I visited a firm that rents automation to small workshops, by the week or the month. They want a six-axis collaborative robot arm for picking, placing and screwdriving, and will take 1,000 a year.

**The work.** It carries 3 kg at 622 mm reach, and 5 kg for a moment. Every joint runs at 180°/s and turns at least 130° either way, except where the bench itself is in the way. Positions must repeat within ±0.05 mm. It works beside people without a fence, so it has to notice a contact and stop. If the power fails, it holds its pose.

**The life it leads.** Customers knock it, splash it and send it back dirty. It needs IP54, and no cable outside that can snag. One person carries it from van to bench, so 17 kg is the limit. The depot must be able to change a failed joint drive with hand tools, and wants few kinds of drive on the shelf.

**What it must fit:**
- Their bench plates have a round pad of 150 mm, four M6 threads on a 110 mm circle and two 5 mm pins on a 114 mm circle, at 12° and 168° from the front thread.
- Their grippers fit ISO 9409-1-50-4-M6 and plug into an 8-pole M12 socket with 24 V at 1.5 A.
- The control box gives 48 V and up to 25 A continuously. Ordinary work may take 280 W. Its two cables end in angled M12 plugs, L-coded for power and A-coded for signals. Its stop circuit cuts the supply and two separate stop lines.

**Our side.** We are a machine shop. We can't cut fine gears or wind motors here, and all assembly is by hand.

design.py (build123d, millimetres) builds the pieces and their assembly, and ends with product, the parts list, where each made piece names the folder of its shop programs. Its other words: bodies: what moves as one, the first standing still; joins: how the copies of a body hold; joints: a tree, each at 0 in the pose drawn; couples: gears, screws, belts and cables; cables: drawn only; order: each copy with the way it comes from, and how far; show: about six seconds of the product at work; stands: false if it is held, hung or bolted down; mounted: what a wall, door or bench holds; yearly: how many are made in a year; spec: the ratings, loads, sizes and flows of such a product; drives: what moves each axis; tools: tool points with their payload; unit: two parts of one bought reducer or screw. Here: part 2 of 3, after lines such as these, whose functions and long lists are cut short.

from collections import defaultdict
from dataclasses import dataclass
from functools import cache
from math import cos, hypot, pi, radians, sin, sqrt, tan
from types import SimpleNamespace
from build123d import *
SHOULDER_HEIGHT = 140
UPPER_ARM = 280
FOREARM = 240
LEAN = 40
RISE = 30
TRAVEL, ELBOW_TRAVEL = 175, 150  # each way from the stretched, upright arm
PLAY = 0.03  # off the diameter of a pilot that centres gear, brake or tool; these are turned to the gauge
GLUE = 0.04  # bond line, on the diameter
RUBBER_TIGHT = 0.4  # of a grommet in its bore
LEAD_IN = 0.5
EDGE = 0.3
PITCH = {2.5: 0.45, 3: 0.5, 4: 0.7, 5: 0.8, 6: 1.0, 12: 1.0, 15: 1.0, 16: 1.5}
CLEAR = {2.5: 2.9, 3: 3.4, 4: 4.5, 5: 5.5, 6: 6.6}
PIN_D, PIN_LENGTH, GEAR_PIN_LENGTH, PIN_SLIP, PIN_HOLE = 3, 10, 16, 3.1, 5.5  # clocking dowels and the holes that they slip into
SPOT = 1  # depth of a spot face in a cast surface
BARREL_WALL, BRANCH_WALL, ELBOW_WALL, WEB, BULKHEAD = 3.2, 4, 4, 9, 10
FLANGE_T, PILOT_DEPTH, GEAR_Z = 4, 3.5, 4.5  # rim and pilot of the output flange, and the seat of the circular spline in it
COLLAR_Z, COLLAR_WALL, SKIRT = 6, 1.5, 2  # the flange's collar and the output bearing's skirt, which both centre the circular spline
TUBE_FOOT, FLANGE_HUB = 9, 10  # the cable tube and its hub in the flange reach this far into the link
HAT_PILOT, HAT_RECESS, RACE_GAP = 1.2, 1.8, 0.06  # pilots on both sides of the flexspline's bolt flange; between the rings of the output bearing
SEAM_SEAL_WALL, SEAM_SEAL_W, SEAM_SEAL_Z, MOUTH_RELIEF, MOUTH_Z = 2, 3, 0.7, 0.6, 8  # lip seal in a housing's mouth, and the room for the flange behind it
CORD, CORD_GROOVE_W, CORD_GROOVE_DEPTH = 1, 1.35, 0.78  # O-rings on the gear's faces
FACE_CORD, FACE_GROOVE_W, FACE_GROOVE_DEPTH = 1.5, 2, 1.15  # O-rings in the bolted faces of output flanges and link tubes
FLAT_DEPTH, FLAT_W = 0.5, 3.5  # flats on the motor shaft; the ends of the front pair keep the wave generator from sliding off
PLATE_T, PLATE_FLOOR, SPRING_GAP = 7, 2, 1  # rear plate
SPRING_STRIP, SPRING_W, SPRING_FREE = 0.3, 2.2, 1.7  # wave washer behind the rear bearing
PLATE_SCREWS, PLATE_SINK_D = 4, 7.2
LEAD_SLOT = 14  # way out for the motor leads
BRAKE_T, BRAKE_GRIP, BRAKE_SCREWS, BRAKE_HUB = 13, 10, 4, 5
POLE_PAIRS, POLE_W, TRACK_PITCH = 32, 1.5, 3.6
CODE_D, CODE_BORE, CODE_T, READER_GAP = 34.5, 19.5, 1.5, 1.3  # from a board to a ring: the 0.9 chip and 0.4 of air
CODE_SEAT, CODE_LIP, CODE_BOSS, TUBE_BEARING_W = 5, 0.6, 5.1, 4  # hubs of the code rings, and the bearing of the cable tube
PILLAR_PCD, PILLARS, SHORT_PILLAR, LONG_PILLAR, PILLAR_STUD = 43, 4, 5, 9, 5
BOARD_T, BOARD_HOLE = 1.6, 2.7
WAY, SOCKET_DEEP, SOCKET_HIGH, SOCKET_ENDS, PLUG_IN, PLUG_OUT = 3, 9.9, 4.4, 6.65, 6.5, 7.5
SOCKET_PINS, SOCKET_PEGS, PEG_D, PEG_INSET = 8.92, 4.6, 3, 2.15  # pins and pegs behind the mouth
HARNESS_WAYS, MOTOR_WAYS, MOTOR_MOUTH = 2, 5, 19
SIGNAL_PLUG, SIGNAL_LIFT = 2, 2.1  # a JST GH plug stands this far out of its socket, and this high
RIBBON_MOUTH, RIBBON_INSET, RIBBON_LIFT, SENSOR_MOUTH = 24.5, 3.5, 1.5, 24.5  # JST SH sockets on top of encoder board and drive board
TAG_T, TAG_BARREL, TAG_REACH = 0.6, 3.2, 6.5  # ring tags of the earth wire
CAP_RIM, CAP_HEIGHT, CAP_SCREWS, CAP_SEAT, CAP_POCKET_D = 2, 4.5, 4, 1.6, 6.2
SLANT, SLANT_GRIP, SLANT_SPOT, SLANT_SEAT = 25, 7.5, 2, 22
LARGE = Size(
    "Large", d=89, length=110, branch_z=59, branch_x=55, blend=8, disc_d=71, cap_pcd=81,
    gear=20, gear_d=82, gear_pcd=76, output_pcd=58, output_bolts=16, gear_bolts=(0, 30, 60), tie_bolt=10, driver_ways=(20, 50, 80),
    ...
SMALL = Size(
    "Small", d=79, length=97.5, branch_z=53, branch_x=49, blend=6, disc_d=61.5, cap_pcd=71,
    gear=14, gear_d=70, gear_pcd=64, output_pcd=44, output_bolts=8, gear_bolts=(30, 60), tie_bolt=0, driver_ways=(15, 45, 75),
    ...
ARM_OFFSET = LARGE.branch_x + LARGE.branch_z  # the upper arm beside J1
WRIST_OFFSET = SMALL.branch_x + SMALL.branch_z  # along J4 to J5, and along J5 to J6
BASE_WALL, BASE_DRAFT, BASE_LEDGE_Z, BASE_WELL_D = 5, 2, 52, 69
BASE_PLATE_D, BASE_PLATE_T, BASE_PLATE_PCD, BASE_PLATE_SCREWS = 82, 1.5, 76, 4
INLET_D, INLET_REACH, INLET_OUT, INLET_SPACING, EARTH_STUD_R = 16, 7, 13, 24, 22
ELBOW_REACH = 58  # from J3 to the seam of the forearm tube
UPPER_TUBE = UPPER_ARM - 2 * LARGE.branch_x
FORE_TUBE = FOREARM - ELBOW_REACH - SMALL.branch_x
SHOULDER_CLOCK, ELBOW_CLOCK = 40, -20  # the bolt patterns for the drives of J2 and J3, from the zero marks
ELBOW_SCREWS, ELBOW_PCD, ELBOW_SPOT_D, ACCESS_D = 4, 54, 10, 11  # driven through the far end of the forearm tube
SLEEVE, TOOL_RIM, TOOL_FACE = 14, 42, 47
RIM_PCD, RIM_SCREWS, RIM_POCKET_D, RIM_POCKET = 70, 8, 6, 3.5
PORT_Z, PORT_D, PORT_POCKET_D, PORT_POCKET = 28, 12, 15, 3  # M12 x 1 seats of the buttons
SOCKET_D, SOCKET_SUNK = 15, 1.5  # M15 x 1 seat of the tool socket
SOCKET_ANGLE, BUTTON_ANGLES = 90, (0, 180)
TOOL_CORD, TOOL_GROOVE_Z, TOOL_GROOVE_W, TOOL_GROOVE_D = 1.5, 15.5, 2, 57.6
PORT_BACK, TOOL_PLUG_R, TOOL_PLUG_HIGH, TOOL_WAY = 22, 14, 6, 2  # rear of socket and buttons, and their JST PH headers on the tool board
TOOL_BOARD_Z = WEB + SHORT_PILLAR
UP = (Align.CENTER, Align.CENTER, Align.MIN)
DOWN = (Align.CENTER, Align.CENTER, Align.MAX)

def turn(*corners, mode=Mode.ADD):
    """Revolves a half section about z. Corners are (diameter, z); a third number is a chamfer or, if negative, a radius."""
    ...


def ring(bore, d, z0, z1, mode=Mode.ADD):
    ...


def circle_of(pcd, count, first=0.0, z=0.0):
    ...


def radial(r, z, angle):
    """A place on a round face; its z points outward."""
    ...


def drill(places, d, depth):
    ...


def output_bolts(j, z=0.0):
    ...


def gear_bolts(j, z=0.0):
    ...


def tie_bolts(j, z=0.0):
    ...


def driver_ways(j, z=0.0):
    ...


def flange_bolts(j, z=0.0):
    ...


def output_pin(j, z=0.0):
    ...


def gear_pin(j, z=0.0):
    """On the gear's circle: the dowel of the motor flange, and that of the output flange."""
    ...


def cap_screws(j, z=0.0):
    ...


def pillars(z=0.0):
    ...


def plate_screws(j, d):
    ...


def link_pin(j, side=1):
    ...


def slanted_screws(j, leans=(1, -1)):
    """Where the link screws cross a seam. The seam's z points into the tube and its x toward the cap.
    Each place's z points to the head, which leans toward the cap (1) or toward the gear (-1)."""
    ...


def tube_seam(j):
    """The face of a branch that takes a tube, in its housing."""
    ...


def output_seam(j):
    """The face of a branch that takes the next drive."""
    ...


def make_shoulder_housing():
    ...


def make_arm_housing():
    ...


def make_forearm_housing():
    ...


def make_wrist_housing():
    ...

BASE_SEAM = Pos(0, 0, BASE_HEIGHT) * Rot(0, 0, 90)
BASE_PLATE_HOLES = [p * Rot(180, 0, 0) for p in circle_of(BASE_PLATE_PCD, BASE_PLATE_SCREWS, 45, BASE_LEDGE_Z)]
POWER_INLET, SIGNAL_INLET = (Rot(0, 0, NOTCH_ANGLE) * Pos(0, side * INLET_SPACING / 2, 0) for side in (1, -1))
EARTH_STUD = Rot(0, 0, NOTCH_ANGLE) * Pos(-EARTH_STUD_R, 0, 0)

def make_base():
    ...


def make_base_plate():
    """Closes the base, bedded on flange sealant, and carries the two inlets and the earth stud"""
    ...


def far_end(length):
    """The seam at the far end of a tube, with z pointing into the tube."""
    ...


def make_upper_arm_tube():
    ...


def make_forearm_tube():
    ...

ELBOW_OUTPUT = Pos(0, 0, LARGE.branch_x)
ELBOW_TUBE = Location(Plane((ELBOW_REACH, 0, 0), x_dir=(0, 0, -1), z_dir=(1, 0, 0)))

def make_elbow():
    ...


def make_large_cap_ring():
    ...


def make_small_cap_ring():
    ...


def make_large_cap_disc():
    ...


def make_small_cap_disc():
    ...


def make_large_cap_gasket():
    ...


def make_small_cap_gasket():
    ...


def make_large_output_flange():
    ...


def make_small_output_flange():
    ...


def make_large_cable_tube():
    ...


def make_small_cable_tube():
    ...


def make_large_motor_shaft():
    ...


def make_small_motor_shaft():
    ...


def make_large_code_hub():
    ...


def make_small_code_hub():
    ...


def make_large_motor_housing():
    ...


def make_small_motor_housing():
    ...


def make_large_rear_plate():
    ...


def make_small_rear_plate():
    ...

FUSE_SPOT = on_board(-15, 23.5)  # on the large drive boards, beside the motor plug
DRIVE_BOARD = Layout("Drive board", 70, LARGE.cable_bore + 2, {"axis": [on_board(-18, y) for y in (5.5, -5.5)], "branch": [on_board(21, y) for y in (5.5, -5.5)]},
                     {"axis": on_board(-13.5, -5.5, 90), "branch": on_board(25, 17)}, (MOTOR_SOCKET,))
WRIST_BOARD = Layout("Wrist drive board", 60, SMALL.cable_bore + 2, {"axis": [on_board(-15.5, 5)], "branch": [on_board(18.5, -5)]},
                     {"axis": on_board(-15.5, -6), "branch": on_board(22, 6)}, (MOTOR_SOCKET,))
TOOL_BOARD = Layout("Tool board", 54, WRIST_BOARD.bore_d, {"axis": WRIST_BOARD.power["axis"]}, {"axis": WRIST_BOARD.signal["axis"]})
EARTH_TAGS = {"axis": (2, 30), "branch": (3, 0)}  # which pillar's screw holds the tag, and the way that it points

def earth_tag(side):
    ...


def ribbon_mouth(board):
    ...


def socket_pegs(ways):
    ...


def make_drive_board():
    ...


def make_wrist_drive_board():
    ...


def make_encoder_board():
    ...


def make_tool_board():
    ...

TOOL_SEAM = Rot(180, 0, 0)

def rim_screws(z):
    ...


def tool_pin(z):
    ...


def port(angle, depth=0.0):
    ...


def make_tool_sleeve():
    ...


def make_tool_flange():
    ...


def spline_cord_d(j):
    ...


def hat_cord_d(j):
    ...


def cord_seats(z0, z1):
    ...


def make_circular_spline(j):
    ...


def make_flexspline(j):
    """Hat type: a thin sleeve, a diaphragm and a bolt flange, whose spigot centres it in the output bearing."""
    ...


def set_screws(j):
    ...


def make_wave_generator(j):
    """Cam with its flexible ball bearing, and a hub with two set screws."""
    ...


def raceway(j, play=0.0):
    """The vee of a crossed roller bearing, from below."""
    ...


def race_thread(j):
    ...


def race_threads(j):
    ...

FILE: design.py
def make_output_bearing_inner(j):
    """Its skirt centres the circular spline on the bearing's axis."""
    bore_d, skirt_d, foot, top = j.flex_d + 3, j.spline_d + 2 * COLLAR_WALL, j.race_z - SKIRT, j.hat_z - HAT_PILOT - 0.3
    with BuildPart() as part:
        turn((bore_d, j.race_z), (j.spline_d, j.race_z), (j.spline_d, foot, EDGE), (skirt_d, foot, EDGE), (skirt_d, j.race_z + 1), (j.race_d, j.race_z + 1),
             *raceway(j), (j.race_d, top), (bore_d, top))
        drill(race_threads(j), 3, race_thread(j))
        drill(output_pin(j, j.race_z + 4), PIN_SLIP, 4)
    return part.part


def make_output_bearing_outer(j):
    bore_d, depth = j.race_d + RACE_GAP, j.hat_z - j.outer_race_z
    with BuildPart() as part:
        turn((j.gear_d - 0.1, j.hat_z), (j.gear_d - 0.1, j.outer_race_z, EDGE), (bore_d, j.outer_race_z), *raceway(j, RACE_GAP), (bore_d, j.hat_z))
        drill(gear_bolts(j, j.hat_z), 3, depth)
        drill(tie_bolts(j, j.hat_z) + driver_ways(j, j.hat_z), CLEAR[3], depth)
        drill(gear_pin(j, j.hat_z), PIN_SLIP, 7)
    return part.part


def make_stator(j):
    d, bore_d, low, high = j.stator_d - GLUE, j.rotor_d + 1, j.stack_z - j.end_turns, j.stack_top + j.end_turns
    with BuildPart() as part:
        turn((bore_d, j.stack_z), (bore_d + 2, j.stack_z), (bore_d + 2, low, -1.5), (d - 3, low, -1.5), (d - 3, j.stack_z), (d, j.stack_z),
             (d, j.stack_top), (d - 3, j.stack_top), (d - 3, high, -1.5), (bore_d + 2, high, -1.5), (bore_d + 2, j.stack_top), (bore_d, j.stack_top))
    return part.part


def make_rotor(j):
    with BuildPart() as part:
        ring(j.collar_d, j.rotor_d, j.stack_z - 0.5, j.stack_top + 0.5)
    return part.part


def make_brake(j):
    """Magnet body, springs, armature and pressure plate; the disc runs in the slot between them."""
    bore_d, slot_d, room_d = j.nose_d + 3.6, j.brake_pcd - 5, j.code_hub_d + 1
    with BuildPart() as part:
        turn((bore_d, j.brake_z - 1.5), (j.brake_pilot_d - PLAY, j.brake_z - 1.5, EDGE), (j.brake_pilot_d - PLAY, j.brake_z), (j.brake_d, j.brake_z),
             (j.brake_d, j.brake_top, LEAD_IN), (room_d, j.brake_top), (room_d, j.brake_z + 4), (slot_d, j.brake_z + 4),
             (slot_d, j.brake_z + 1.5), (bore_d, j.brake_z + 1.5))
        screws = circle_of(j.brake_pcd, BRAKE_SCREWS, z=j.brake_top)
        drill(screws, CLEAR[2.5], BRAKE_T)
        drill(screws, 5, BRAKE_T - BRAKE_GRIP)
        drill(pillars(j.brake_top), 2.5, PILLAR_STUD + 1)
    return part.part


def make_brake_disc(j):
    """Friction disc on a hub whose bore has two flats."""
    with BuildPart() as part:
        ring(0, j.nose_d + 2.6, j.hub_z, j.brake_z + BRAKE_HUB)
        ring(0, j.brake_pcd - 6, j.brake_z + 1.6, j.brake_z + 3.9)
        with BuildSketch(Plane.XY.offset(j.hub_z)):
            Circle(j.nose_d / 2)
            Rectangle(j.nose_d - 2 * FLAT_DEPTH + PLAY, j.nose_d, mode=Mode.INTERSECT)
        extrude(amount=j.brake_z + BRAKE_HUB - j.hub_z, mode=Mode.SUBTRACT)
        ring(0, j.nose_d, j.hub_z, j.hub_z + 1.5, Mode.SUBTRACT)
    return part.part


def make_motor_code_ring(j):
    """Its tracks face the underside of the encoder board."""
    with BuildPart() as part:
        ring(CODE_BORE, CODE_D, j.motor_code_z, j.motor_code_z + CODE_T)
    return part.part


def code_screws(j):
    return [radial((j.cable_tube_d - PLAY) / 2 + 4, j.tube_top - 2, angle) for angle in (0, 180)]


def make_output_code_ring(j):
    """Its tracks face the top of the encoder board; it is set over its reader with a feeler gauge, and held by two set screws.
    Its hub turns 1 mm under the solder tails of the drive board's sockets."""
    boss_d, back = j.cable_tube_d + 8, j.output_code_z + CODE_T
    with BuildPart() as part:
        turn((j.cable_tube_d, j.output_code_z, EDGE), (CODE_D, j.output_code_z), (CODE_D, back), (boss_d, back), (boss_d, j.tube_top), (j.cable_tube_d, j.tube_top))
        drill([p * Pos(0, 0, 1) for p in code_screws(j)], 3, 5.5)
    return part.part


# ================================================================ bought: bearings, seals, fasteners, connectors
def make_bearing_inner(j):
    with BuildPart() as part:
        ring(j.journal_d, j.collar_d + 0.3, 0, j.bearing_w)
    return part.part


def make_bearing_outer(j):
    with BuildPart() as part:
        turn((j.collar_d + 0.7, 0), (j.bearing_d, 0, EDGE), (j.bearing_d, j.bearing_w, EDGE), (j.collar_d + 0.7, j.bearing_w))
    return part.part


def make_tube_bearing_inner(j):
    with BuildPart() as part:
        ring(j.cable_tube_d, j.cable_tube_d + 2, 0, TUBE_BEARING_W)
    return part.part


def make_tube_bearing_outer(j):
    with BuildPart() as part:
        turn((j.cable_tube_d + 2.4, 0), (j.tube_bearing_d, 0, 0.2), (j.tube_bearing_d, TUBE_BEARING_W, 0.2), (j.cable_tube_d + 2.4, TUBE_BEARING_W))
    return part.part


def make_bearing_spring(j):
    """A wave washer, drawn 0.2 into the outer ring that it presses on."""
    waves, low, high = j.spring[0], -0.2, SPRING_GAP - SPRING_STRIP
    heights = [(high + low) / 2 + (high - low) / 2 * cos(radians(angle)) for angle in range(0, 360, 45)] * waves
    rims = [Edge.make_spline([(place * Pos(0, 0, z)).position for place, z in zip(circle_of(d, len(heights)), heights)], periodic=True)
            for d in (j.spring_d - 2 * SPRING_W, j.spring_d)]
    with BuildPart() as part:
        add(Solid.extrude(Face.make_surface_from_curves(*rims), (0, 0, SPRING_STRIP)))
    return part.part


def make_lip_seal(bore_d, d, width):
    """The lip is drawn 0.1 into the shaft, and the rubber case 0.1 into its bore."""
    with BuildPart() as part:
        turn((bore_d + 1, 0), (d + 0.2, 0, EDGE), (d + 0.2, width), (d - 1.6, width), (d - 1.6, 1), (bore_d + 2.2, 1),
             (bore_d + 1.6, width - 0.3), (bore_d - 0.2, width - 0.3), (bore_d - 0.2, width - 1))
    return part.part


def make_seam_seal(j):
    """A thin case in the housing's mouth, with a light lip that points outward and is drawn 0.1 into the output flange."""
    d, lip_d, top = j.seam_seal_d + 0.2, j.gear_d - 0.2, SEAM_SEAL_W
    with BuildPart() as part:
        turn((lip_d, 0.3), (lip_d + 1, 0.1), (lip_d + 1.8, top - 0.8), (d - 1.6, top - 0.8), (d - 1.6, 0), (d, 0), (d, top, EDGE), (lip_d + 1, top), (lip_d, 0.9))
    return part.part


def make_o_ring(bore_d, cord):
    with BuildPart() as part:
        Torus((bore_d + cord) / 2, cord / 2)
    return part.part


def make_bush(bore_d, length, wall):
    """A rubber bush, slit along one side so that it goes round wires that are laid; z = 0 bears on the edge of its bore."""
    d, way_d, head_d = bore_d + RUBBER_TIGHT, bore_d - 2 * wall, bore_d + 1.8
    with BuildPart() as part:
        turn((way_d, -length), (d, -length, EDGE), (d, 0), (head_d, 0), (head_d, 0.8), (way_d, 0.8, -0.6))
        Box(head_d, 0.3, 3 * length, align=(Align.MIN, Align.CENTER, Align.CENTER), mode=Mode.SUBTRACT)
    return part.part


def make_cable_guard(j):
    return make_bush(j.cable_bore, 4, 0.7)


def make_grommet(board):
    """Stands still in a drive board, and keeps the wires off the turning end of the cable tube."""
    return make_bush(board.bore_d, BOARD_T + 1.5, 1.3)


def hex_socket(across, top, depth):
    with BuildSketch(Plane.XY.offset(top)) as key:
        RegularPolygon(across / 2, 6, major_radius=False)
    extrude(key.sketch, amount=-depth, mode=Mode.SUBTRACT)


def make_cap_screw(d, length):
    """ISO 4762"""
    head_d, key = {2.5: (4.5, 2), 3: (5.5, 2.5), 4: (7, 3), 5: (8.5, 4)}[d]
    with BuildPart() as part:
        turn((0, -length), (d, -length, 0.12 * d), (d, 0), (head_d, 0), (head_d, d, 0.1 * d), (0, d))
        hex_socket(key, d, 0.55 * d)
    return part.part


def make_button_screw():
    """ISO 7380 M3 x 8"""
    with BuildPart() as part:
        turn((0, -8), (3, -8, 0.36), (3, 0), (5.7, 0), (5.7, 0.25), (5.2, 0.7), (4, 1.3), (2.6, 1.65), (0, 1.65))
        hex_socket(2, 1.65, 1.1)
    return part.part


def make_countersunk_screw():
    """ISO 10642 M3 x 8"""
    with BuildPart() as part:
        turn((0, -8), (3, -8, EDGE), (3, -1.86), (6.72, 0), (0, 0))
        hex_socket(2, 0, 1.3)
    return part.part


def make_set_screw():
    """ISO 4026 M3 x 4"""
    with BuildPart() as part:
        turn((0, -4), (3, -4, 0.36), (3, 0), (0, 0))
        hex_socket(1.5, 0, 1.5)
    return part.part


def make_dowel(length):
    """ISO 2338"""
    with BuildPart() as part:
        turn((0, 0), (PIN_D, 0, EDGE), (PIN_D, length, EDGE), (0, length))
    return part.part


def pillar_thread(length):
    return min(length - 0.6, 6)


def make_pillar(length):
    """Hexagon spacer with an M2.5 stud below and an M2.5 thread above."""
    with BuildPart() as part:
        with BuildSketch():
            RegularPolygon(2.25, 6, major_radius=False)
        extrude(amount=length)
        Cylinder(1.25, PILLAR_STUD, align=DOWN)
        drill([Pos(0, 0, length)], 2.5, pillar_thread(length))
    return part.part


def plug_nose(ways, play, mode):
    """The keyed nose of a plug: one lower corner is cut off, so that it goes in one way only."""
    half, low, high = ways * WAY / 2 + play, 0.8 - play, SOCKET_HIGH - 0.8 + play
    with BuildSketch(Plane.YZ) as nose:
        Polygon((-half, low), (half - 0.8, low), (half, low + 0.8), (half, high), (-half, high), align=None)
    extrude(nose.sketch, amount=PLUG_IN, dir=(-1, 0, 0), mode=mode)


def make_socket(ways):
    with BuildPart() as part:
        Box(SOCKET_DEEP, (ways - 1) * WAY + SOCKET_ENDS, SOCKET_HIGH, align=(Align.MAX, Align.CENTER, Align.MIN))
        with BuildSketch(Plane.XZ):  # the ramp that the plug's latch rides over
            Polygon((-0.5, SOCKET_HIGH), (-2.5, SOCKET_HIGH + 0.5), (-2.5, SOCKET_HIGH), align=None)
        extrude(amount=0.7, both=True)
        plug_nose(ways, 0.05, Mode.SUBTRACT)
        with Locations(*socket_pegs(ways)):
            Cylinder(PEG_D / 2 - 0.05, BOARD_T, align=DOWN)
    return part.part


def make_plug(ways):
    top = SOCKET_HIGH
    with BuildPart() as part:
        with Locations((0, 0, 0.3)):
            Box(PLUG_OUT, ways * WAY + 0.85, top - 0.6, align=(Align.MIN, Align.CENTER, Align.MIN))
        plug_nose(ways, 0, Mode.ADD)
        with BuildSketch(Plane.XZ):  # latch
            Polygon((6, top - 0.3), (6, top + 1.4), (-4.5, top + 1.4), (-4.5, top + 0.7), (-3, top + 0.1), (-2.6, top + 0.1), (-2.6, top + 0.7),
                    (4.8, top + 0.7), (4.8, top - 0.3), align=None)
        extrude(amount=1.7, both=True)
    return part.part


def make_fuse():
    """A fuse in its surface-mount holder; z = 0 lies on the board."""
    with BuildPart() as part:
        Box(9.8, 5, 4, align=UP)
    return part.part


def make_tag(screw):
    """Crimped ring tag; its wire leaves along +x."""
    with BuildPart() as part:
        with BuildSketch():
            Circle(screw)
            Rectangle(screw + 3, 2, align=(Align.MIN, Align.CENTER))
            Circle(screw / 2 + 0.1, mode=Mode.SUBTRACT)
        extrude(amount=TAG_T)
        with BuildSketch(Plane.YZ.offset(screw + 2)):
            with Locations((0, TAG_BARREL / 2 + 0.1)):
                Circle(TAG_BARREL / 2)
        extrude(amount=TAG_REACH - 2)
    return part.part


def make_inlet(pins):
    """IEC 61076-2 M12 male panel socket with its key, M16 x 1.5 behind; z = 0 bears on the plate. `pins`: diameter and places."""
    d, places = pins
    with BuildPart() as part:
        turn((0, -4), (10, -4), (10, -INLET_OUT), (12, -INLET_OUT, LEAD_IN), (12, -3), (20, -3), (20, 0), (INLET_D, 0), (INLET_D, INLET_REACH, LEAD_IN), (0, INLET_REACH))
        with Locations(*[p * Pos(0, 0, -4) for p in places]):
            Cylinder(d / 2, 6, align=DOWN)
        with Locations((4.7, 0, -4)):
            Box(1.2, 1.5, 8, align=DOWN)
    return part.part


POWER_PINS, SIGNAL_PINS = (1.5, circle_of(5.4, 5, 36)), (1, circle_of(5, 4, 45))  # L-coded and A-coded


def make_nut(across, d, height):
    with BuildPart() as part:
        with BuildSketch():
            RegularPolygon(across / 2, 6, major_radius=False)
            Circle(d / 2, mode=Mode.SUBTRACT)
        extrude(amount=height)
    return part.part


PORT_REACH = SMALL.d / 2 - PORT_POCKET - PORT_BACK
COUPLING_D, COUPLING_DEPTH, INSERT_D = 12, 8, 8.2  # IEC 61076-2-101: M12 x 1 coupling thread round the female insert


def make_tool_socket():
    """M12 A-coded female, eight poles, in an M15 x 1 body with two slots for a pin wrench; z = 0 is its mouth."""
    back = PORT_BACK + SOCKET_SUNK - SMALL.d / 2
    with BuildPart() as part:
        turn((0, back), (10, back), (10, -COUPLING_DEPTH - 1), (SOCKET_D, -COUPLING_DEPTH - 1, EDGE), (SOCKET_D, 0, EDGE), (COUPLING_D, 0, EDGE),
             (COUPLING_D, -COUPLING_DEPTH), (INSERT_D, -COUPLING_DEPTH), (INSERT_D, 0, EDGE), (0, 0))
        drill([*circle_of(5.5, 7, 90), Pos()], 1, 5)
        with Locations((0, -INSERT_D / 2, 0)):
            Box(1.6, 1.4, COUPLING_DEPTH - 1, align=DOWN, mode=Mode.SUBTRACT)
        with Locations(*circle_of((SOCKET_D + COUPLING_D) / 2, 2)):
            Box(2.4, 1.5, 1, align=DOWN, mode=Mode.SUBTRACT)
    return part.part


def make_button():
    with BuildPart() as part:
        turn((0, -PORT_REACH), (10, -PORT_REACH), (10, -8), (PORT_D, -8), (PORT_D, 0), (14, 0), (14, 1.8), (11.5, 3.2), (10.4, 3.2),
             (10.4, 2), (9.6, 2), (9.6, 3.5, EDGE), (0, 3.5))
    return part.part


# ================================================================ where everything stands
X, Y, Z = Vector(1, 0, 0), Vector(0, 1, 0), Vector(0, 0, 1)
UPPER_WAY = Vector(-cos(radians(LEAN)), 0, sin(radians(LEAN)))
FORE_WAY = Vector(cos(radians(RISE)), 0, sin(radians(RISE)))
AT_J1 = Z * SHOULDER_HEIGHT

AT_J2 = AT_J1 + Y * ARM_OFFSET
AT_J3 = AT_J2 + UPPER_WAY * UPPER_ARM
AT_ELBOW = AT_J3 - Y * ARM_OFFSET
AT_J4 = AT_ELBOW + FORE_WAY * FOREARM
AT_J5 = AT_J4 + Y * WRIST_OFFSET
AT_J6 = AT_J5 + Z * WRIST_OFFSET


def housing_at(j, centre, to_cap, to_branch):
    return Location(Plane(centre - to_cap * j.branch_z, x_dir=to_branch, z_dir=to_cap))


H1, H2, H3 = housing_at(LARGE, AT_J1, Z, Y), housing_at(LARGE, AT_J2, Y, UPPER_WAY), housing_at(LARGE, AT_J3, Y, -UPPER_WAY)
H4, H5, H6 = housing_at(SMALL, AT_J4, -Y, -FORE_WAY), housing_at(SMALL, AT_J5, -Z, -Y), housing_at(SMALL, AT_J6, -X, -Z)
ELBOW = Location(Plane(AT_ELBOW, x_dir=FORE_WAY, z_dir=Y))
TOOL = Location(Plane(AT_J6 + X * SMALL.branch_z, x_dir=Z, z_dir=X))
UPPER_TUBE_AT, FORE_TUBE_AT = H2 * tube_seam(LARGE), ELBOW * ELBOW_TUBE

places = defaultdict(list)
bodies = {name: [] for name in ("base", "shoulder", "upper arm", "forearm", "wrist 1", "wrist 2", "tool")}
joins = []
FAR = 130  # a way in that clears a whole joint


def put(piece, body, frame, *spots):
    """Places copies of a piece on a body and gives their names."""
    names = []
    for spot in spots or [Pos()]:
        places[piece].append(frame * spot)
        names.append(f"{piece}-{len(places[piece])}")
    bodies.setdefault(body, []).extend(names)
    return names


def join(a, b, how):
    joins.extend([name, b[0], how] for name in a)


def point(frame, *xyz):
    return (frame * Pos(*xyz)).position


def way(frame, *xyz):
    return point(frame, *xyz) - frame.position


def step(names, frame=None, along=(0, 0, 1), travel=FAR):
    return {"put": names} if frame is None else {"put": names, "from": list(way(frame, *along)), "travel": travel}


def each(names, frame, spots, travel):
    """One step a screw, each along its own axis."""
    return [step([name], frame * spot, travel=travel) for name, spot in zip(names, spots)]


def group(name, steps, frame=None, along=(0, 0, 1), travel=FAR):
    return [{"group": name, "steps": steps}, step([f"@{name}"], frame, along, travel)]


def at_z(z):
    return Pos(0, 0, z)


def fit_board(name, board, body, frame, pairs):
    """A board with its sockets, screwed to four pillars with the earth tags, and plugged up; `pairs`: how many 48 V pairs come from the axis."""
    piece = put(board.piece, body, frame)
    fitting, plugging = [step(piece)], []
    if board is DRIVE_BOARD:
        fuse = put("Fuse", body, frame, FUSE_SPOT)
        join(fuse, piece, "solder")
        fitting.append(step(fuse, frame, travel=10))
    sockets = [("Harness", p, side != "axis" or k < pairs) for side, spots in board.power.items() for k, p in enumerate(spots)]
    for kind, spot, used in sockets + [("Motor", p, True) for p in board.motor]:
        socket = put(f"{kind} socket", body, frame, spot)
        join(socket, piece, "solder")
        fitting.append(step(socket, frame, travel=10))
        if used:
            plug = put(f"{kind} plug", body, frame, spot)
            join(plug, socket, "snap")
            plugging.append({"put": plug, "path": [list(way(frame * spot, PLUG_IN + 0.2, 0, 0)), list(way(frame, 0, 0, 30))]})
    tags, tagged = put("Earth tag", body, frame, *map(earth_tag, board.power)), [EARTH_TAGS[side][0] for side in board.power]
    screws = put("Board screw", body, frame, *[p * at_z(TAG_T * (k in tagged)) for k, p in enumerate(pillars(BOARD_T))])
    return piece, [*group(name, fitting, frame, travel=30), *plugging, step(tags, frame, travel=30), step(screws, frame, travel=30)]


def fit_joint(name, j, case, case_body, link, link_body, pairs):
    """One drive, between the housing at `case` and the link whose bolt pattern is at `link`.
    Motor, brake, encoders, gear and output flange are screwed together, greased, sealed and tested on the bench. This unit is set on its link,
    where the captive flange screws slide back until they are driven through the ways in the gear; the housing then goes over it."""
    size, rotor_body, board = j.name, f"{name} rotor", DRIVE_BOARD if j is LARGE else WRIST_BOARD
    fixed = lambda piece, *spots: put(piece, case_body, case, *spots)
    output = lambda piece, *spots: put(piece, link_body, link, *spots)
    turning = lambda piece, *spots: put(piece, rotor_body, case, *spots)
    rear, front = (lambda names: step(names, case)), (lambda names: step(names, case, (0, 0, -1)))
    turned_over = Rot(180, 0, 0)

    # the motor: both bearings are pressed onto the shaft by their inner rings, and then slide into their seats
    cup, stator, plate = fixed(f"{size} motor housing"), fixed(f"{size} stator"), fixed(f"{size} rear plate")
    cup_pin = fixed("Gear dowel", *gear_pin(j, j.ledge_z + 3 - GEAR_PIN_LENGTH))
    motor_seal = fixed(f"{size} motor seal", at_z(j.motor_seal_z + j.motor_seal[2]) * turned_over)
    seats = at_z(j.front_bearing_z), at_z(j.rear_bearing_z)
    outer, inner = fixed(f"{size} bearing outer", *seats), turning(f"{size} bearing inner", *seats)
    spring = fixed(f"{size} bearing spring", at_z(j.spring_z))
    sunk = plate_screws(j, j.motor_d - PLATE_SINK_D + 6.72)
    sunk_screws = fixed("Rear plate screw", *sunk)
    shaft, rotor, cam = turning(f"{size} motor shaft"), turning(f"{size} rotor"), turning(f"{size} wave generator")
    cam_screws = turning("Set screw", *set_screws(j))
    brake, disc = fixed(f"{size} brake"), turning(f"{size} brake disc")
    brake_screws = fixed("Brake screw", *circle_of(j.brake_pcd, BRAKE_SCREWS, z=j.brake_z + BRAKE_GRIP))
    hub, motor_code = turning(f"{size} code hub"), turning(f"{size} motor code ring")
    tube_outer, tube_inner = turning(f"{size} tube bearing outer", at_z(j.tube_bearing_z)), output(f"{size} tube bearing inner", at_z(j.tube_bearing_z))
    join(cup_pin + motor_seal, cup, "press")
    join(stator + outer[:1], cup, "glue")
    join(outer[1:], plate, "glue")  # the compound sets while the spring holds the preload, so the pair takes the gear's thrust both ways
    join(inner, shaft, "press")
    join(rotor + hub, shaft, "glue")
    join(tube_outer, hub, "press")
    join(motor_code, hub, "glue")
    motor_steps = [
        step(cup), rear(cup_pin), rear(motor_seal), rear(stator),
        *group(f"{name} rotor", [step(shaft), rear(rotor), front([outer[0], inner[0]]), rear([outer[1], inner[1]])], case),
        rear(spring), rear(plate), *each(sunk_screws, case, sunk, 20), rear(brake + disc), rear(brake_screws),
        *group(f"{name} code hub", [step(hub), rear(tube_outer + tube_inner), rear(motor_code)], case)]

    # the gear and its crossed roller bearing; the wave generator goes in last, from the output side, and is turned as it enters
    hat_front_cord, hat_rear_cord = (fixed(f"{size} flexspline O-ring", seat) for seat in cord_seats(j.hat_z, j.motor_z))
    flexspline, race_out, race_in = fixed(f"{size} flexspline"), fixed(f"{size} output bearing outer"), output(f"{size} output bearing inner")
    tie_screws = fixed(f"{size} gear screw", *[p * turned_over for p in tie_bolts(j, j.outer_race_z)])
    spline = output(f"{size} circular spline")
    spline_front_cord, spline_rear_cord = (output(f"{size} spline O-ring", seat) for seat in cord_seats(GEAR_Z, j.race_z))
    gear_steps = [front(hat_rear_cord), front(flexspline), front(hat_front_cord), front(race_in + race_out), front(tie_screws),
                  front(spline_rear_cord), front(spline), front(cam), *each(cam_screws, case, set_screws(j), 35), front(spline_front_cord)]

    # the output flange with cable tube and seals; the output screws pass through the gear's grease room, so their heads are bedded in sealant
    flange, tube = output(f"{size} output flange"), output(f"{size} cable tube")
    spline_pin, flange_pin = output("Gear dowel", *output_pin(j, j.race_z + 3 - GEAR_PIN_LENGTH)), output("Dowel", *gear_pin(j, -PIN_LENGTH / 2))
    nose_seal = output(f"{size} nose seal", at_z(j.nose_seal_z))
    flange_cord = output(f"{size} flange O-ring", at_z(FACE_GROOVE_DEPTH / 2))
    guard = output(f"{size} cable guard", at_z(-FLANGE_HUB) * turned_over)
    flange_screws = output("Flange screw", *flange_bolts(j, FLANGE_T))
    output_screws = output(f"{size} output screw", *[p * turned_over for p in output_bolts(j)])
    join(spline_pin + flange_pin + nose_seal + guard, flange, "press")
    join(tube, flange, "glue")
    join(tube_inner, tube, "glue")
    flange_steps = [step(flange), rear(spline_pin + flange_pin), rear(tube), rear(nose_seal), rear(flange_screws)]

    # the encoders
    low_pillars, encoder = fixed("Short pillar", *pillars(j.brake_top)), fixed("Encoder board", at_z(j.encoder_z))
    output_code, ring_screws = put(f"{size} output code ring", link_body, case), put("Set screw", link_body, case, *code_screws(j))
    high_pillars = fixed("Long pillar", *pillars(j.encoder_z + BOARD_T))

    unit = [*motor_steps, *gear_steps, *group(f"{name} flange", flange_steps, case, (0, 0, -1)), front(output_screws),
            rear(low_pillars), rear(encoder), rear(high_pillars), rear(output_code), *each(ring_screws, case, code_screws(j), 30), front(guard), front(flange_cord)]

    seam_seal, gear_screws = fixed(f"{size} seam seal", at_z(SEAM_SEAL_Z)), fixed(f"{size} gear screw", *gear_bolts(j, j.ledge_top))
    drive_board, wiring = fit_board(f"{name} board", board, case_body, case * at_z(j.board_z), pairs)
    grommet = fixed(f"{size} grommet", at_z(j.board_z + BOARD_T))
    gasket, centre, rim = (fixed(f"{size} cap {piece}", at_z(j.length)) for piece in ("gasket", "disc", "ring"))
    lid_screws = fixed("Cap screw", *cap_screws(j, j.length + CAP_SEAT))
    join(grommet, drive_board, "press")
    join(centre, rim, "glue")

    return SimpleNamespace(
        name=name, size=j, board=board, case=case, case_body=case_body, link=link, link_body=link_body, rotor_body=rotor_body, pairs=pairs,
        motor=stator + rotor, cam=cam, splines={case_body: flexspline, link_body: spline}, seam_seal=seam_seal,
        onto_link=group(f"{name} drive", unit, case),
        into_housing=[rear(gear_screws)],
        close=[*wiring, step(grommet, case, travel=20), step(gasket, case, travel=20), *group(f"{name} cap", [step(rim), front(centre)], case, travel=20),
               step(lid_screws, case, travel=20)])


J1 = fit_joint("J1", LARGE, H1, "shoulder", BASE_SEAM, "base", pairs=2)
J2 = fit_joint("J2", LARGE, H2, "upper arm", H1 * output_seam(LARGE) * Rot(0, 0, SHOULDER_CLOCK), "shoulder", pairs=2)
J3 = fit_joint("J3", LARGE, H3, "upper arm", ELBOW * ELBOW_OUTPUT * Rot(0, 0, ELBOW_CLOCK), "forearm", pairs=1)
J4 = fit_joint("J4", SMALL, H4, "forearm", H5 * output_seam(SMALL), "wrist 1", pairs=1)
J5 = fit_joint("J5", SMALL, H5, "wrist 1", H6 * output_seam(SMALL), "wrist 2", pairs=1)
J6 = fit_joint("J6", SMALL, H6, "wrist 2", TOOL * TOOL_SEAM, "tool", pairs=1)
JOINTS = J1, J2, J3, J4, J5, J6


def tube_ends(j, body, tube, frame, length):
    """A dowel and an O-ring in each face of a link tube."""
    ends = Pos(), far_end(length)
    pins = put("Dowel", body, frame, *[end * link_pin(j) * at_z(-PIN_LENGTH / 2) for end in ends])
    cords = put(f"{j.name} link O-ring", body, frame, *[end * at_z(FACE_GROOVE_DEPTH / 2) for end in ends])
    join(pins, tube, "press")
    return [step([pin, cord], frame * end, (0, 0, -1), 15) for pin, cord, end in zip(pins, cords, ends)]


def seal_into(joint, housing):
    join(joint.seam_seal, housing, "press")
    return step(joint.seam_seal, joint.case, (0, 0, -1), 20)


def onto_tube(joint, piece, screw):
    """An empty housing goes onto its tube; the slanted screws are driven through its two open ends, and tightened crosswise in three steps."""
    j, case = joint.size, joint.case
    seats = [tube_seam(j) * p * at_z(SLANT_GRIP) for p in slanted_screws(j)]
    housing = put(piece, joint.case_body, case)
    return [step(housing, case, (-1, 0, 0), 20), *each(put(screw, joint.case_body, case, *seats), case, seats, FAR), seal_into(joint, housing)]


def over_drive(joint, piece):
    housing = put(piece, joint.case_body, joint.case)
    return [*group(f"{joint.name} housing", [step(housing), seal_into(joint, housing)], joint.case), *joint.into_housing]


BASE_PLATE_AT = at_z(BASE_LEDGE_Z - BASE_PLATE_T)
BASE_TAG = at_z(BASE_LEDGE_Z) * EARTH_STUD


def fit_base():
    under, over = (lambda names: step(names, Pos(), (0, 0, -1), 20)), (lambda names: step(names, Pos(), travel=20))
    plate = [step(put("Base plate", "base", BASE_PLATE_AT))]
    for piece, place in (("Inlet", POWER_INLET), ("Signal inlet", SIGNAL_INLET)):
        plate += [under(put(piece, "base", BASE_PLATE_AT, place)), over(put("Inlet nut", "base", at_z(BASE_LEDGE_Z), place))]
    plate += [under(put("Earth stud", "base", BASE_PLATE_AT, EARTH_STUD * Rot(180, 0, 0))), over(put("Base earth tag", "base", BASE_TAG)),
              over(put("Earth nut", "base", BASE_TAG * at_z(TAG_T)))]
    screws = put("Base plate screw", "base", Pos(), *[p * at_z(BASE_PLATE_T) for p in BASE_PLATE_HOLES])
    return [step(put("Base", "base", Pos())), *J1.onto_link, *group("inlet", plate, Pos(), (0, 0, -1), 70), step(screws, Pos(), (0, 0, -1), 70)]


def fit_upper_arm():
    tube = put("Upper arm tube", "upper arm", UPPER_TUBE_AT)
    return [step(tube), *tube_ends(LARGE, "upper arm", tube, UPPER_TUBE_AT, UPPER_TUBE),
            *onto_tube(J2, "Arm housing", "Link screw"), *onto_tube(J3, "Arm housing", "Link screw")]


def fit_forearm():
    tube = put("Forearm tube", "forearm", FORE_TUBE_AT)
    screws = put("Elbow screw", "forearm", FORE_TUBE_AT, *circle_of(ELBOW_PCD, ELBOW_SCREWS, z=BULKHEAD - SPOT))
    return [step(tube), *tube_ends(SMALL, "forearm", tube, FORE_TUBE_AT, FORE_TUBE),
            step(put("Elbow", "forearm", ELBOW), FORE_TUBE_AT, (0, 0, -1), 20), step(screws, FORE_TUBE_AT, travel=FORE_TUBE + 20),
            *onto_tube(J4, "Forearm housing", "Forearm screw"), *J3.onto_link]


def fit_wrist():
    sleeve, pin = put("Tool sleeve", "tool", TOOL), put("Dowel", "tool", TOOL, *tool_pin(SLEEVE - PIN_LENGTH / 2))
    join(pin, sleeve, "press")
    return [step(sleeve), step(pin, TOOL, travel=15),
            *J6.onto_link, *over_drive(J6, "Wrist housing"), *J5.onto_link, *over_drive(J5, "Wrist housing"), *J4.onto_link]


TOOL_BOARD_AT = TOOL * Pos(0, 0, TOOL_BOARD_Z) * Rot(0, 0, SOCKET_ANGLE)  # its +x points to the tool socket


def fit_tool():
    cup = [step(put("Tool flange", "tool", TOOL))]
    for piece, spots in (("Tool socket", [port(SOCKET_ANGLE, SOCKET_SUNK)]), ("Button", [port(angle, PORT_POCKET) for angle in BUTTON_ANGLES])):
        cup += each(put(piece, "tool", TOOL, *spots), TOOL, spots, 25)
    _, wiring = fit_board("tool board", TOOL_BOARD, "tool", TOOL_BOARD_AT, pairs=1)
    return [step(put("Short pillar", "tool", TOOL, *pillars(WEB)), TOOL, travel=25), *wiring,
            step(put("Tool O-ring", "tool", TOOL, at_z(TOOL_GROOVE_Z + TOOL_GROOVE_W / 2)), TOOL, travel=20),
            *group("tool flange", cup, TOOL, travel=20),
            step(put("Rim screw", "tool", TOOL, *rim_screws(TOOL_RIM - RIM_POCKET)), TOOL, travel=45)]


order = [
    *fit_base(),
    *over_drive(J1, "Shoulder housing"),
    *J2.onto_link, *group("upper arm", fit_upper_arm(), H2), *J2.into_housing,
    *group("forearm", fit_forearm(), H3, (0, 0, -1)), *J3.into_housing,
    *group("wrist", fit_wrist(), H4, (0, 0, -1)), *J4.into_housing,
    *(s for joint in JOINTS for s in joint.close),
    *fit_tool(),
]


def hinge(joint, on, moves, axis, limits):
    return {"name": joint.name, "type": "hinge", "on": on, "moves": moves, "at": list(joint.case.position), "axis": list(axis), "range": list(limits)}


def about(middle, travel):
    return middle - travel, middle + travel


AXES = [
    hinge(J1, "base", "shoulder", Z, about(0, TRAVEL)),
    hinge(J2, "shoulder", "upper arm", Y, about(90 - LEAN, TRAVEL)),
    hinge(J3, "upper arm", "forearm", Y, about(LEAN + RISE - 180, ELBOW_TRAVEL)),
    hinge(J4, "forearm", "wrist 1", Y, about(90 - RISE, TRAVEL)),
    hinge(J5, "wrist 1", "wrist 2", Z, about(90, TRAVEL)),
    hinge(J6, "wrist 2", "tool", X, about(0, TRAVEL)),
]

# ================================================================ cables; a way is a list of (body, point, direction)
# Each of the seven sections of the harness is a set of finished, tested leads of fine-strand cores, which lie loose from one board to the next.
# Their plugs and tags, under 9 mm across, pass a drive's tube one after another while it is on the bench; the slit bushes go round them afterwards.
# They lie untwisted with the joint in the middle of its range, and its travel twists them over their whole length.
WIRE_D, SIGNAL_D = {2: 2.1, 1: 1.6}, 2.4  # 1.5 mm2 where two pairs run, 0.75 mm2 where one does
BEND = 3.2  # radius, in diameters
COLOURS = {"plus": "red rubber", "minus": "black rubber", "earth": "#9acd32 rubber", "signal": "grey rubber"}
# where each core lies in a cable tube, seen from its drive board
LANES = {LARGE: {("plus", 0): (1, 3.5), ("minus", 0): (-1.4, 2.8), ("plus", 1): (-2.6, 0.6), ("minus", 1): (-2.2, -1.8), ("earth", 0): (0, -3), ("signal", 0): (2.6, -1.6)},
         SMALL: {("plus", 0): (0.9, 2), ("minus", 0): (-1, 1.4), ("earth", 0): (1.2, -1.7), ("signal", 0): (-1.1, -0.9)}}
MOUTH = FLANGE_HUB - 3  # the wires begin to bend in the cable guard, this far inside the link
PLUG_AXIS = BOARD_T + SOCKET_HIGH / 2


def cores(pairs):
    """Kind, number and diameter of the cores of a section."""
    return [(kind, k, WIRE_D[pairs]) for k in range(pairs) for kind in ("plus", "minus")] + [("earth", 0, WIRE_D[pairs]), ("signal", 0, SIGNAL_D)]


def spot(body, frame, xyz, direction):
    return body, point(frame, *xyz), way(frame, *direction)


def backward(path):
    return [(body, p, -d) for body, p, d in reversed(path)]


def terminal(board, side, core):
    """Where a core leaves its plug or tag, along +x."""
    kind, k, _ = core
    if kind == "earth":
        return earth_tag(side) * Pos(2.5 + TAG_REACH, 0, TAG_BARREL / 2 + 0.1)
    if kind == "signal":
        return board.signal[side] * Pos(SIGNAL_PLUG, 0, SIGNAL_LIFT)
    return board.power[side][k] * Pos(PLUG_OUT, WAY / 2 if kind == "plus" else -WAY / 2, SOCKET_HIGH / 2)


def lay(joint):
    """How far the wires in the link's face are turned from those at the drive board: the joint's angle from the middle of its range."""
    axis = next(a for a in AXES if a["name"] == joint.name)
    return sum(axis["range"]) / 2 * Vector(axis["axis"]).dot(way(joint.case, 0, 0, 1)) * (1 if axis["moves"] == joint.case_body else -1)


def down_the_tube(joint, core):
    """From a drive board through the cable tube into the link."""
    j, lane, end = joint.size, LANES[joint.size][core[:2]], at_z(joint.size.board_z) * terminal(joint.board, "axis", core)
    top = end.position.Z - BEND * core[2] - 1
    return [spot(joint.case_body, joint.case * end, (0, 0, 0), (1, 0, 0)), spot(joint.case_body, joint.case, (*lane, top), (0, 0, -1)),
            spot(joint.link_body, joint.case * Rot(0, 0, lay(joint) / 2), (*lane, (top - MOUTH) / 2), (0, 0, -1)),
            spot(joint.link_body, joint.case * Rot(0, 0, lay(joint)), (*lane, -MOUTH), (0, 0, -1))]


def lane_r(j):
    """Wires run between the motor and the housing's wall at this radius."""
    return j.motor_d / 2 + 4.3


def out_the_branch(joint, core, to):
    """From a drive board down beside the motor, until it points at `to` in the branch."""
    j, r, bend = joint.size, lane_r(joint.size), BEND * core[2]
    end, (_, y, z) = at_z(j.board_z) * terminal(joint.board, "branch", core), (joint.case.inverse() * Pos(to)).position
    start, heading = Vector(end.position.X, end.position.Y), way(end, 1, 0, 0)
    run = sqrt(r**2 - start.cross(heading).length ** 2) - start.dot(heading)
    here = lambda xyz, direction: spot(joint.case_body, joint.case * end, xyz, direction)
    lead = [here((0, 0, 0), (1, 0, 0))] + ([here((run - bend, 0, 0), (1, 0, 0))] if run > bend + 1 else [])
    return [*lead, here((max(run, bend), 0, -bend), (0, 0, -1)), spot(joint.case_body, joint.case, (r, y, z + j.branch_x - MOUTH - r), (0, 0, -1))]


def into_the_tube(joint, core):
    """From a drive board through the neck of the link tube on its branch."""
    neck = [spot(joint.case_body, joint.case * tube_seam(joint.size), (*LANES[joint.size][core[:2]], z), (0, 0, 1)) for z in (-MOUTH, 2 * BULKHEAD)]
    return [*out_the_branch(joint, core, neck[0][1]), *neck]


def from_branch_to_drive(joint, core, carrier):
    tube = down_the_tube(joint, core)
    return [*tube, *backward(out_the_branch(carrier, core, tube[-1][1]))]


def round_the_elbow(core):
    tube = down_the_tube(J3, core)
    x, y, _ = (ELBOW.inverse() * Pos(tube[-1][1])).position
    return [*tube, spot("forearm", ELBOW, (x, y, 35), (0, 0, -1)), spot("forearm", ELBOW, (35, y, x), (1, 0, 0)),
            spot("forearm", ELBOW, (ELBOW_REACH + 2 * BULKHEAD, y, x), (1, 0, 0)), *backward(into_the_tube(J4, core))]


def inlet_pin(place, k):
    return spot("base", BASE_PLATE_AT * place, (*tuple(POWER_PINS[1][k].position)[:2], INLET_REACH), (0, 0, -1))


def base_tag():
    return spot("base", BASE_TAG, (4 + TAG_REACH, 0, TAG_BARREL / 2 + 0.1), (-1, 0, 0))


def from_the_base(core):
    kind, k, _ = core
    if kind == "earth":
        end = base_tag()
    elif kind == "signal":
        end = spot("base", BASE_PLATE_AT * SIGNAL_INLET, (0, 0, INLET_REACH), (0, 0, -1))
    else:
        end = inlet_pin(POWER_INLET, 2 * k + (kind == "minus") + k)
    return [*down_the_tube(J1, core), end]


def inlet_earth():
    """The earth pin of the power inlet loops over to the stud, where its wire shares the tag of the arm's."""
    body, pin, _ = inlet_pin(POWER_INLET, 2)
    _, tag, heading = base_tag()
    crest = (pin + tag - heading * 9) / 2
    return [(body, pin, Z), (body, Vector(crest.X, crest.Y, pin.Z + 7), (tag - heading * 9 - pin).cross(Z).cross(-Z).normalized()), base_tag()]


def to_the_tool(core):
    return [*down_the_tube(J6, core), spot("tool", TOOL_BOARD_AT * terminal(TOOL_BOARD, "axis", core), (0, 0, 0), (-1, 0, 0))]


def harness():
    """All cores of the seven sections, from the inlets to the tool board."""
    heavy = [(core, path) for core in cores(J1.pairs)
             for path in (from_the_base(core), from_branch_to_drive(J2, core, J1), into_the_tube(J2, core) + backward(into_the_tube(J3, core)))]
    light = [(core, path) for core in cores(J3.pairs)
             for path in (round_the_elbow(core), from_branch_to_drive(J4, core, J5), from_branch_to_drive(J5, core, J6), to_the_tool(core))]
    return heavy + light


def to_motor_plug(joint, side, from_d, from_z):
    r, z, frame = lane_r(joint.size), joint.size.board_z + PLUG_AXIS, joint.case * Rot(0, 0, 90)
    here = lambda x, height, direction: spot(joint.case_body, frame, (x, side, height), direction)
    start, end = sqrt(from_d**2 / 4 - side**2), MOTOR_MOUTH + PLUG_OUT
    bend = min(r - end, 6)
    lead = [here(r - bend, z, (-1, 0, 0))] if r - bend > end + 1 else []
    return [here(start, from_z, (1, 0, 0)), here(r, from_z + r - start, (0, 0, 1)), here(r, z - bend, (0, 0, 1)), *lead, here(end, z, (-1, 0, 0))]


def thermistor_lead(joint):
    """A twin lead from the winding to the encoder board, inside the motor's leads."""
    j, frame, side = joint.size, joint.case * Rot(0, 0, 90), LEAD_SLOT / 2 - 1.5
    here = lambda x, y, height, direction: spot(joint.case_body, frame, (x, y, height), direction)
    start, r, z = sqrt((j.stator_d - 3) ** 2 / 4 - side**2), j.motor_d / 2 + 1.5, j.encoder_z + BOARD_T + RIBBON_LIFT
    return [here(start, side, j.stack_top + 2, (1, 0, 0)), here(r, side, j.stack_top + 2 + r - start, (0, 0, 1)), here(r, 0, j.brake_z + 6, (0, 0, 1)),
            here(r, 0, z - 4, (0, 0, 1)), here(SENSOR_MOUTH, 0, z, (-1, 0, 0))]


def encoder_ribbon(joint):
    j, frame = joint.size, joint.case * Rot(0, 0, -90)
    low, high, r = j.encoder_z + BOARD_T + RIBBON_LIFT, j.board_z + BOARD_T + RIBBON_LIFT, joint.board.d / 2 + 2.5
    here = lambda x, height, direction: spot(joint.case_body, frame, (x, 0, height), direction)
    return [here(RIBBON_MOUTH, low, (1, 0, 0)), here(r - 4, low, (1, 0, 0)), here(r, low + 4, (0, 0, 1)), here(r, high - 4, (0, 0, 1)),
            here(r - 4, high, (-1, 0, 0)), here(ribbon_mouth(joint.board), high, (-1, 0, 0))]


def port_leads(angle, count):
    """From the back of the tool socket or a button to its header on the tool board."""
    frame, ways = TOOL * Rot(0, 0, angle), [k - (count - 1) / 2 for k in range(count)]
    return [[spot("tool", frame, (PORT_BACK, 1.1 * k, PORT_Z), (-1, 0, 0)),
             spot("tool", frame, (TOOL_PLUG_R, TOOL_WAY * k, TOOL_BOARD_Z + BOARD_T + TOOL_PLUG_HIGH), (0, 0, -1))] for k in ways]


def cable(d, finish, path):
    return {"d": d, "finish": finish, "through": [[body, list(p), list(direction)] for body, p, direction in path]}


def all_cables():
    cables = [cable(d, COLOURS[kind], path) for (kind, _, d), path in harness()] + [cable(WIRE_D[2], COLOURS["earth"], inlet_earth())]
    for joint in JOINTS:
        j = joint.size
        for k, finish in enumerate(("yellow rubber", "green rubber", "blue rubber")):
            cables.append(cable(1.8 if j is LARGE else 1.3, finish, to_motor_plug(joint, (k - 1) * WAY, j.stator_d - 3, j.stack_top + 2)))
        for side in (-2 * WAY, 2 * WAY):
            cables.append(cable(1.1, "white rubber", to_motor_plug(joint, side, j.brake_d, j.brake_top - 5)))
        cables += [cable(1, "black rubber", thermistor_lead(joint)), cable(0.8, "grey rubber", encoder_ribbon(joint))]
    cables += [cable(1, "grey rubber", path) for path in port_leads(SOCKET_ANGLE, 8)]
    cables += [cable(1, "white rubber", path) for angle in BUTTON_ANGLES for path in port_leads(angle, 2)]
    return cables


# ================================================================ list of pieces
WHITE, ORANGE = "white paint", "#f8492c paint"


def made(name, material, finish, **more):
    return {name: {"folder": name.lower().replace(" ", "_"), "material": material, "finish": finish, **more}}


def bought(name, what, material=None, finish=None, grams=None, **more):
    given = {"bought": what, "material": material, "finish": finish, "grams": grams, **more}
    return {name: {key: value for key, value in given.items() if value is not None}}


def threads(spots, d, length, male=False, pitch=None):
    return [{"male": male, "d": d, "pitch": pitch or PITCH[d], "from": list(p.position), "to": list(point(p, 0, 0, -length))} for p in spots]


def pillar(name, length):
    return bought(name, f"hexagon pillar M2.5 x {length}, male-female", "brass C360", "brass",
                  threads=threads([Pos()], 2.5, PILLAR_STUD, male=True) + threads([at_z(length)], 2.5, pillar_thread(length)))

def joint_pieces(j, motor, brake, grams):
    """grams: flexspline, circular spline, wave generator, inner and outer bearing ring, stator, rotor, brake, brake disc."""
    n, g = j.name, iter(grams)
    gear = f"strain wave gear, hat type, hollow, size {j.gear}, 100:1, with a {j.gear_d} mm flange, mean torque {j.rated} N m, peak {j.peak} N m"
    race = f"crossed roller bearing {j.flex_d + 3} x {j.gear_d} for a size {j.gear} hat gear, sealed, with pilots and bolt holes"
    tube_bearing = "ball bearing {}, {} x {} x {}, shielded".format(*j.tube_bearing, TUBE_BEARING_W)
    code_ring = f"magnetic nonius code ring {CODE_D} mm, {POLE_PAIRS} and {POLE_PAIRS - 1} pole pairs, {POLE_W} mm poles"
    spring = f"wave spring washer {j.spring_d:g} x {j.spring_d - 2 * SPRING_W:g} x {SPRING_STRIP}, {j.spring[0]} waves, {SPRING_FREE} high when free, {j.spring[1]} N at {SPRING_GAP} mm"
    seal = lambda sizes: "radial shaft seal {} x {} x {}, NBR with a PTFE-faced lip".format(*sizes)
    return {
        **made(f"{n} cap ring", "aluminium 6061-T6", ORANGE),
        **made(f"{n} cap disc", "PC-ABS", "white plastic"),
        **made(f"{n} cap gasket", "rubber NBR", "black rubber"),
        **made(f"{n} output flange", "aluminium 6061-T6", "aluminium"),
        **made(f"{n} cable tube", "stainless steel 304", "stainless steel"),
        **made(f"{n} code hub", "aluminium 6061-T6", "aluminium"),
        **made(f"{n} motor shaft", "alloy steel 42CrMo4", "steel"),
        **made(f"{n} motor housing", "aluminium 6061-T6", "aluminium"),
        **made(f"{n} rear plate", "aluminium 6061-T6", "aluminium"),
        **bought(f"{n} flexspline", gear, "alloy steel 42CrMo4", "steel", next(g)),
        **bought(f"{n} circular spline", gear, "ductile iron", "blackened steel", next(g)),
        **bought(f"{n} wave generator", gear, "bearing steel 100Cr6", "steel", next(g), threads=threads([p * at_z(0.5) for p in set_screws(j)], 3, 4)),
        **bought(f"{n} output bearing inner", race, "bearing steel 100Cr6", "steel", next(g), threads=threads(race_threads(j), 3, race_thread(j))),
        **bought(f"{n} output bearing outer", race, "bearing steel 100Cr6", "steel", next(g), threads=threads(gear_bolts(j, j.hat_z), 3, j.hat_z - j.outer_race_z)),
        **bought(f"{n} stator", motor, "mild steel S235", "copper", next(g)),
        **bought(f"{n} rotor", motor, "mild steel S235", "blackened steel", next(g)),
        **bought(f"{n} brake", brake, "mild steel S235", "blackened steel", next(g), threads=threads(pillars(j.brake_top), 2.5, PILLAR_STUD + 1)),
        **bought(f"{n} brake disc", brake, "mild steel S235", "steel", next(g)),
        **bought(f"{n} motor code ring", code_ring, "stainless steel 430", "dark grey plastic", 5),
        **bought(f"{n} output code ring", f"{code_ring}, on a hub of bore {j.cable_tube_d}", "aluminium 6061-T6", "dark grey plastic", 9,
                 threads=threads(code_screws(j), 3, 3.8)),
        **bought(f"{n} tube bearing inner", tube_bearing, "bearing steel 100Cr6", "steel", 1.3),
        **bought(f"{n} tube bearing outer", tube_bearing, "bearing steel 100Cr6", "steel", 2.2),
        **bought(f"{n} bearing inner", f"BEARING {j.bearing[0]}"),
        **bought(f"{n} bearing outer", f"BEARING {j.bearing[0]}"),
        **bought(f"{n} bearing spring", spring, "spring steel", "blackened steel", flexible=True),
        **bought(f"{n} nose seal", seal(j.nose_seal), "rubber NBR", "black rubber"),
        **bought(f"{n} motor seal", seal(j.motor_seal), "rubber NBR", "black rubber"),
        **bought(f"{n} seam seal", seal((j.gear_d, j.seam_seal_d, SEAM_SEAL_W)), "rubber NBR", "black rubber"),
        **bought(f"{n} spline O-ring", f"ORING {spline_cord_d(j)}x{CORD}"),
        **bought(f"{n} flexspline O-ring", f"ORING {hat_cord_d(j)}x{CORD}"),
        **bought(f"{n} flange O-ring", f"ORING {j.flange_cord_d}x{FACE_CORD}"),
        **bought(f"{n} link O-ring", f"ORING {j.link_cord_d}x{FACE_CORD}"),
        **bought(f"{n} grommet", f"slit grommet for a {j.cable_bore + 2} mm hole", "rubber EPDM", "black rubber"),
        **bought(f"{n} cable guard", f"slit rubber cable bush for a {j.cable_bore} mm bore", "rubber EPDM", "black rubber"),
        **bought(f"{n} output screw", f"ISO4762 M3x{j.output_screw}"),
        **bought(f"{n} gear screw", f"ISO4762 M3x{j.gear_screw}"),
    }


if __name__ == "__main__":
    def copies(name, piece):
        return [place * piece for place in places[name]]

    assembly = Compound(children=[
        *copies("Base", make_base()),  # Base
        *copies("Base plate", make_base_plate()),  # Base plate
        *copies("Shoulder housing", make_shoulder_housing()),  # Shoulder housing
        *copies("Arm housing", make_arm_housing()),  # Arm housing
        *copies("Upper arm tube", make_upper_arm_tube()),  # Upper arm tube
        *copies("Elbow", make_elbow()),  # Elbow
        *copies("Forearm tube", make_forearm_tube()),  # Forearm tube
        *copies("Forearm housing", make_forearm_housing()),  # Forearm housing
        *copies("Wrist housing", make_wrist_housing()),  # Wrist housing
        *copies("Tool sleeve", make_tool_sleeve()),  # Tool sleeve
        *copies("Tool flange", make_tool_flange()),  # Tool flange
        *copies("Drive board", make_drive_board()),  # Drive board
        *copies("Wrist drive board", make_wrist_drive_board()),  # Wrist drive board
        *copies("Encoder board", make_encoder_board()),  # Encoder board
        *copies("Tool board", make_tool_board()),  # Tool board
        *copies("Large cap ring", make_large_cap_ring()),  # Large cap ring
        *copies("Large cap disc", make_large_cap_disc()),  # Large cap disc
        *copies("Large cap gasket", make_large_cap_gasket()),  # Large cap gasket
        *copies("Large output flange", make_large_output_flange()),  # Large output flange
        *copies("Large cable tube", make_large_cable_tube()),  # Large cable tube
        *copies("Large motor shaft", make_large_motor_shaft()),  # Large motor shaft
        *copies("Large code hub", make_large_code_hub()),  # Large code hub
        *copies("Large motor housing", make_large_motor_housing()),  # Large motor housing
        *copies("Large rear plate", make_large_rear_plate()),  # Large rear plate
        *copies("Large flexspline", make_flexspline(LARGE)),  # Large flexspline
        *copies("Large circular spline", make_circular_spline(LARGE)),  # Large circular spline
        *copies("Large wave generator", make_wave_generator(LARGE)),  # Large wave generator
        *copies("Large output bearing inner", make_output_bearing_inner(LARGE)),  # Large output bearing inner
        *copies("Large output bearing outer", make_output_bearing_outer(LARGE)),  # Large output bearing outer
        *copies("Large stator", make_stator(LARGE)),  # Large stator
        *copies("Large rotor", make_rotor(LARGE)),  # Large rotor
        *copies("Large brake", make_brake(LARGE)),  # Large brake
        *copies("Large brake disc", make_brake_disc(LARGE)),  # Large brake disc
        *copies("Large motor code ring", make_motor_code_ring(LARGE)),  # Large motor code ring
        *copies("Large output code ring", make_output_code_ring(LARGE)),  # Large output code ring
        *copies("Large bearing inner", make_bearing_inner(LARGE)),  # Large bearing inner
        *copies("Large bearing outer", make_bearing_outer(LARGE)),  # Large bearing outer
        *copies("Large tube bearing inner", make_tube_bearing_inner(LARGE)),  # Large tube bearing inner
        *copies("Large tube bearing outer", make_tube_bearing_outer(LARGE)),  # Large tube bearing outer
        *copies("Large bearing spring", make_bearing_spring(LARGE)),  # Large bearing spring
        *copies("Large seam seal", make_seam_seal(LARGE)),  # Large seam seal
        *copies("Large cable guard", make_cable_guard(LARGE)),  # Large cable guard
        *copies("Large nose seal", make_lip_seal(*LARGE.nose_seal)),  # Large nose seal
        *copies("Large motor seal", make_lip_seal(LARGE.track_d, *LARGE.motor_seal[1:])),  # Large motor seal
        *copies("Large spline O-ring", make_o_ring(spline_cord_d(LARGE), CORD)),  # Large spline O-ring
        *copies("Large flexspline O-ring", make_o_ring(hat_cord_d(LARGE), CORD)),  # Large flexspline O-ring
        *copies("Large flange O-ring", make_o_ring(LARGE.flange_cord_d, FACE_CORD)),  # Large flange O-ring
        *copies("Large link O-ring", make_o_ring(LARGE.link_cord_d, FACE_CORD)),  # Large link O-ring
        *copies("Large grommet", make_grommet(DRIVE_BOARD)),  # Large grommet
        *copies("Large output screw", make_cap_screw(3, LARGE.output_screw)),  # Large output screw
        *copies("Large gear screw", make_cap_screw(3, LARGE.gear_screw)),  # Large gear screw
        *copies("Small cap ring", make_small_cap_ring()),  # Small cap ring
        *copies("Small cap disc", make_small_cap_disc()),  # Small cap disc
        *copies("Small cap gasket", make_small_cap_gasket()),  # Small cap gasket
        *copies("Small output flange", make_small_output_flange()),  # Small output flange
        *copies("Small cable tube", make_small_cable_tube()),  # Small cable tube
        *copies("Small motor shaft", make_small_motor_shaft()),  # Small motor shaft
        *copies("Small code hub", make_small_code_hub()),  # Small code hub
        *copies("Small motor housing", make_small_motor_housing()),  # Small motor housing
        *copies("Small rear plate", make_small_rear_plate()),  # Small rear plate
        *copies("Small flexspline", make_flexspline(SMALL)),  # Small flexspline
        *copies("Small circular spline", make_circular_spline(SMALL)),  # Small circular spline
        *copies("Small wave generator", make_wave_generator(SMALL)),  # Small wave generator
        *copies("Small output bearing inner", make_output_bearing_inner(SMALL)),  # Small output bearing inner
        *copies("Small output bearing outer", make_output_bearing_outer(SMALL)),  # Small output bearing outer
        *copies("Small stator", make_stator(SMALL)),  # Small stator
        *copies("Small rotor", make_rotor(SMALL)),  # Small rotor
        *copies("Small brake", make_brake(SMALL)),  # Small brake
        *copies("Small brake disc", make_brake_disc(SMALL)),  # Small brake disc
        *copies("Small motor code ring", make_motor_code_ring(SMALL)),  # Small motor code ring
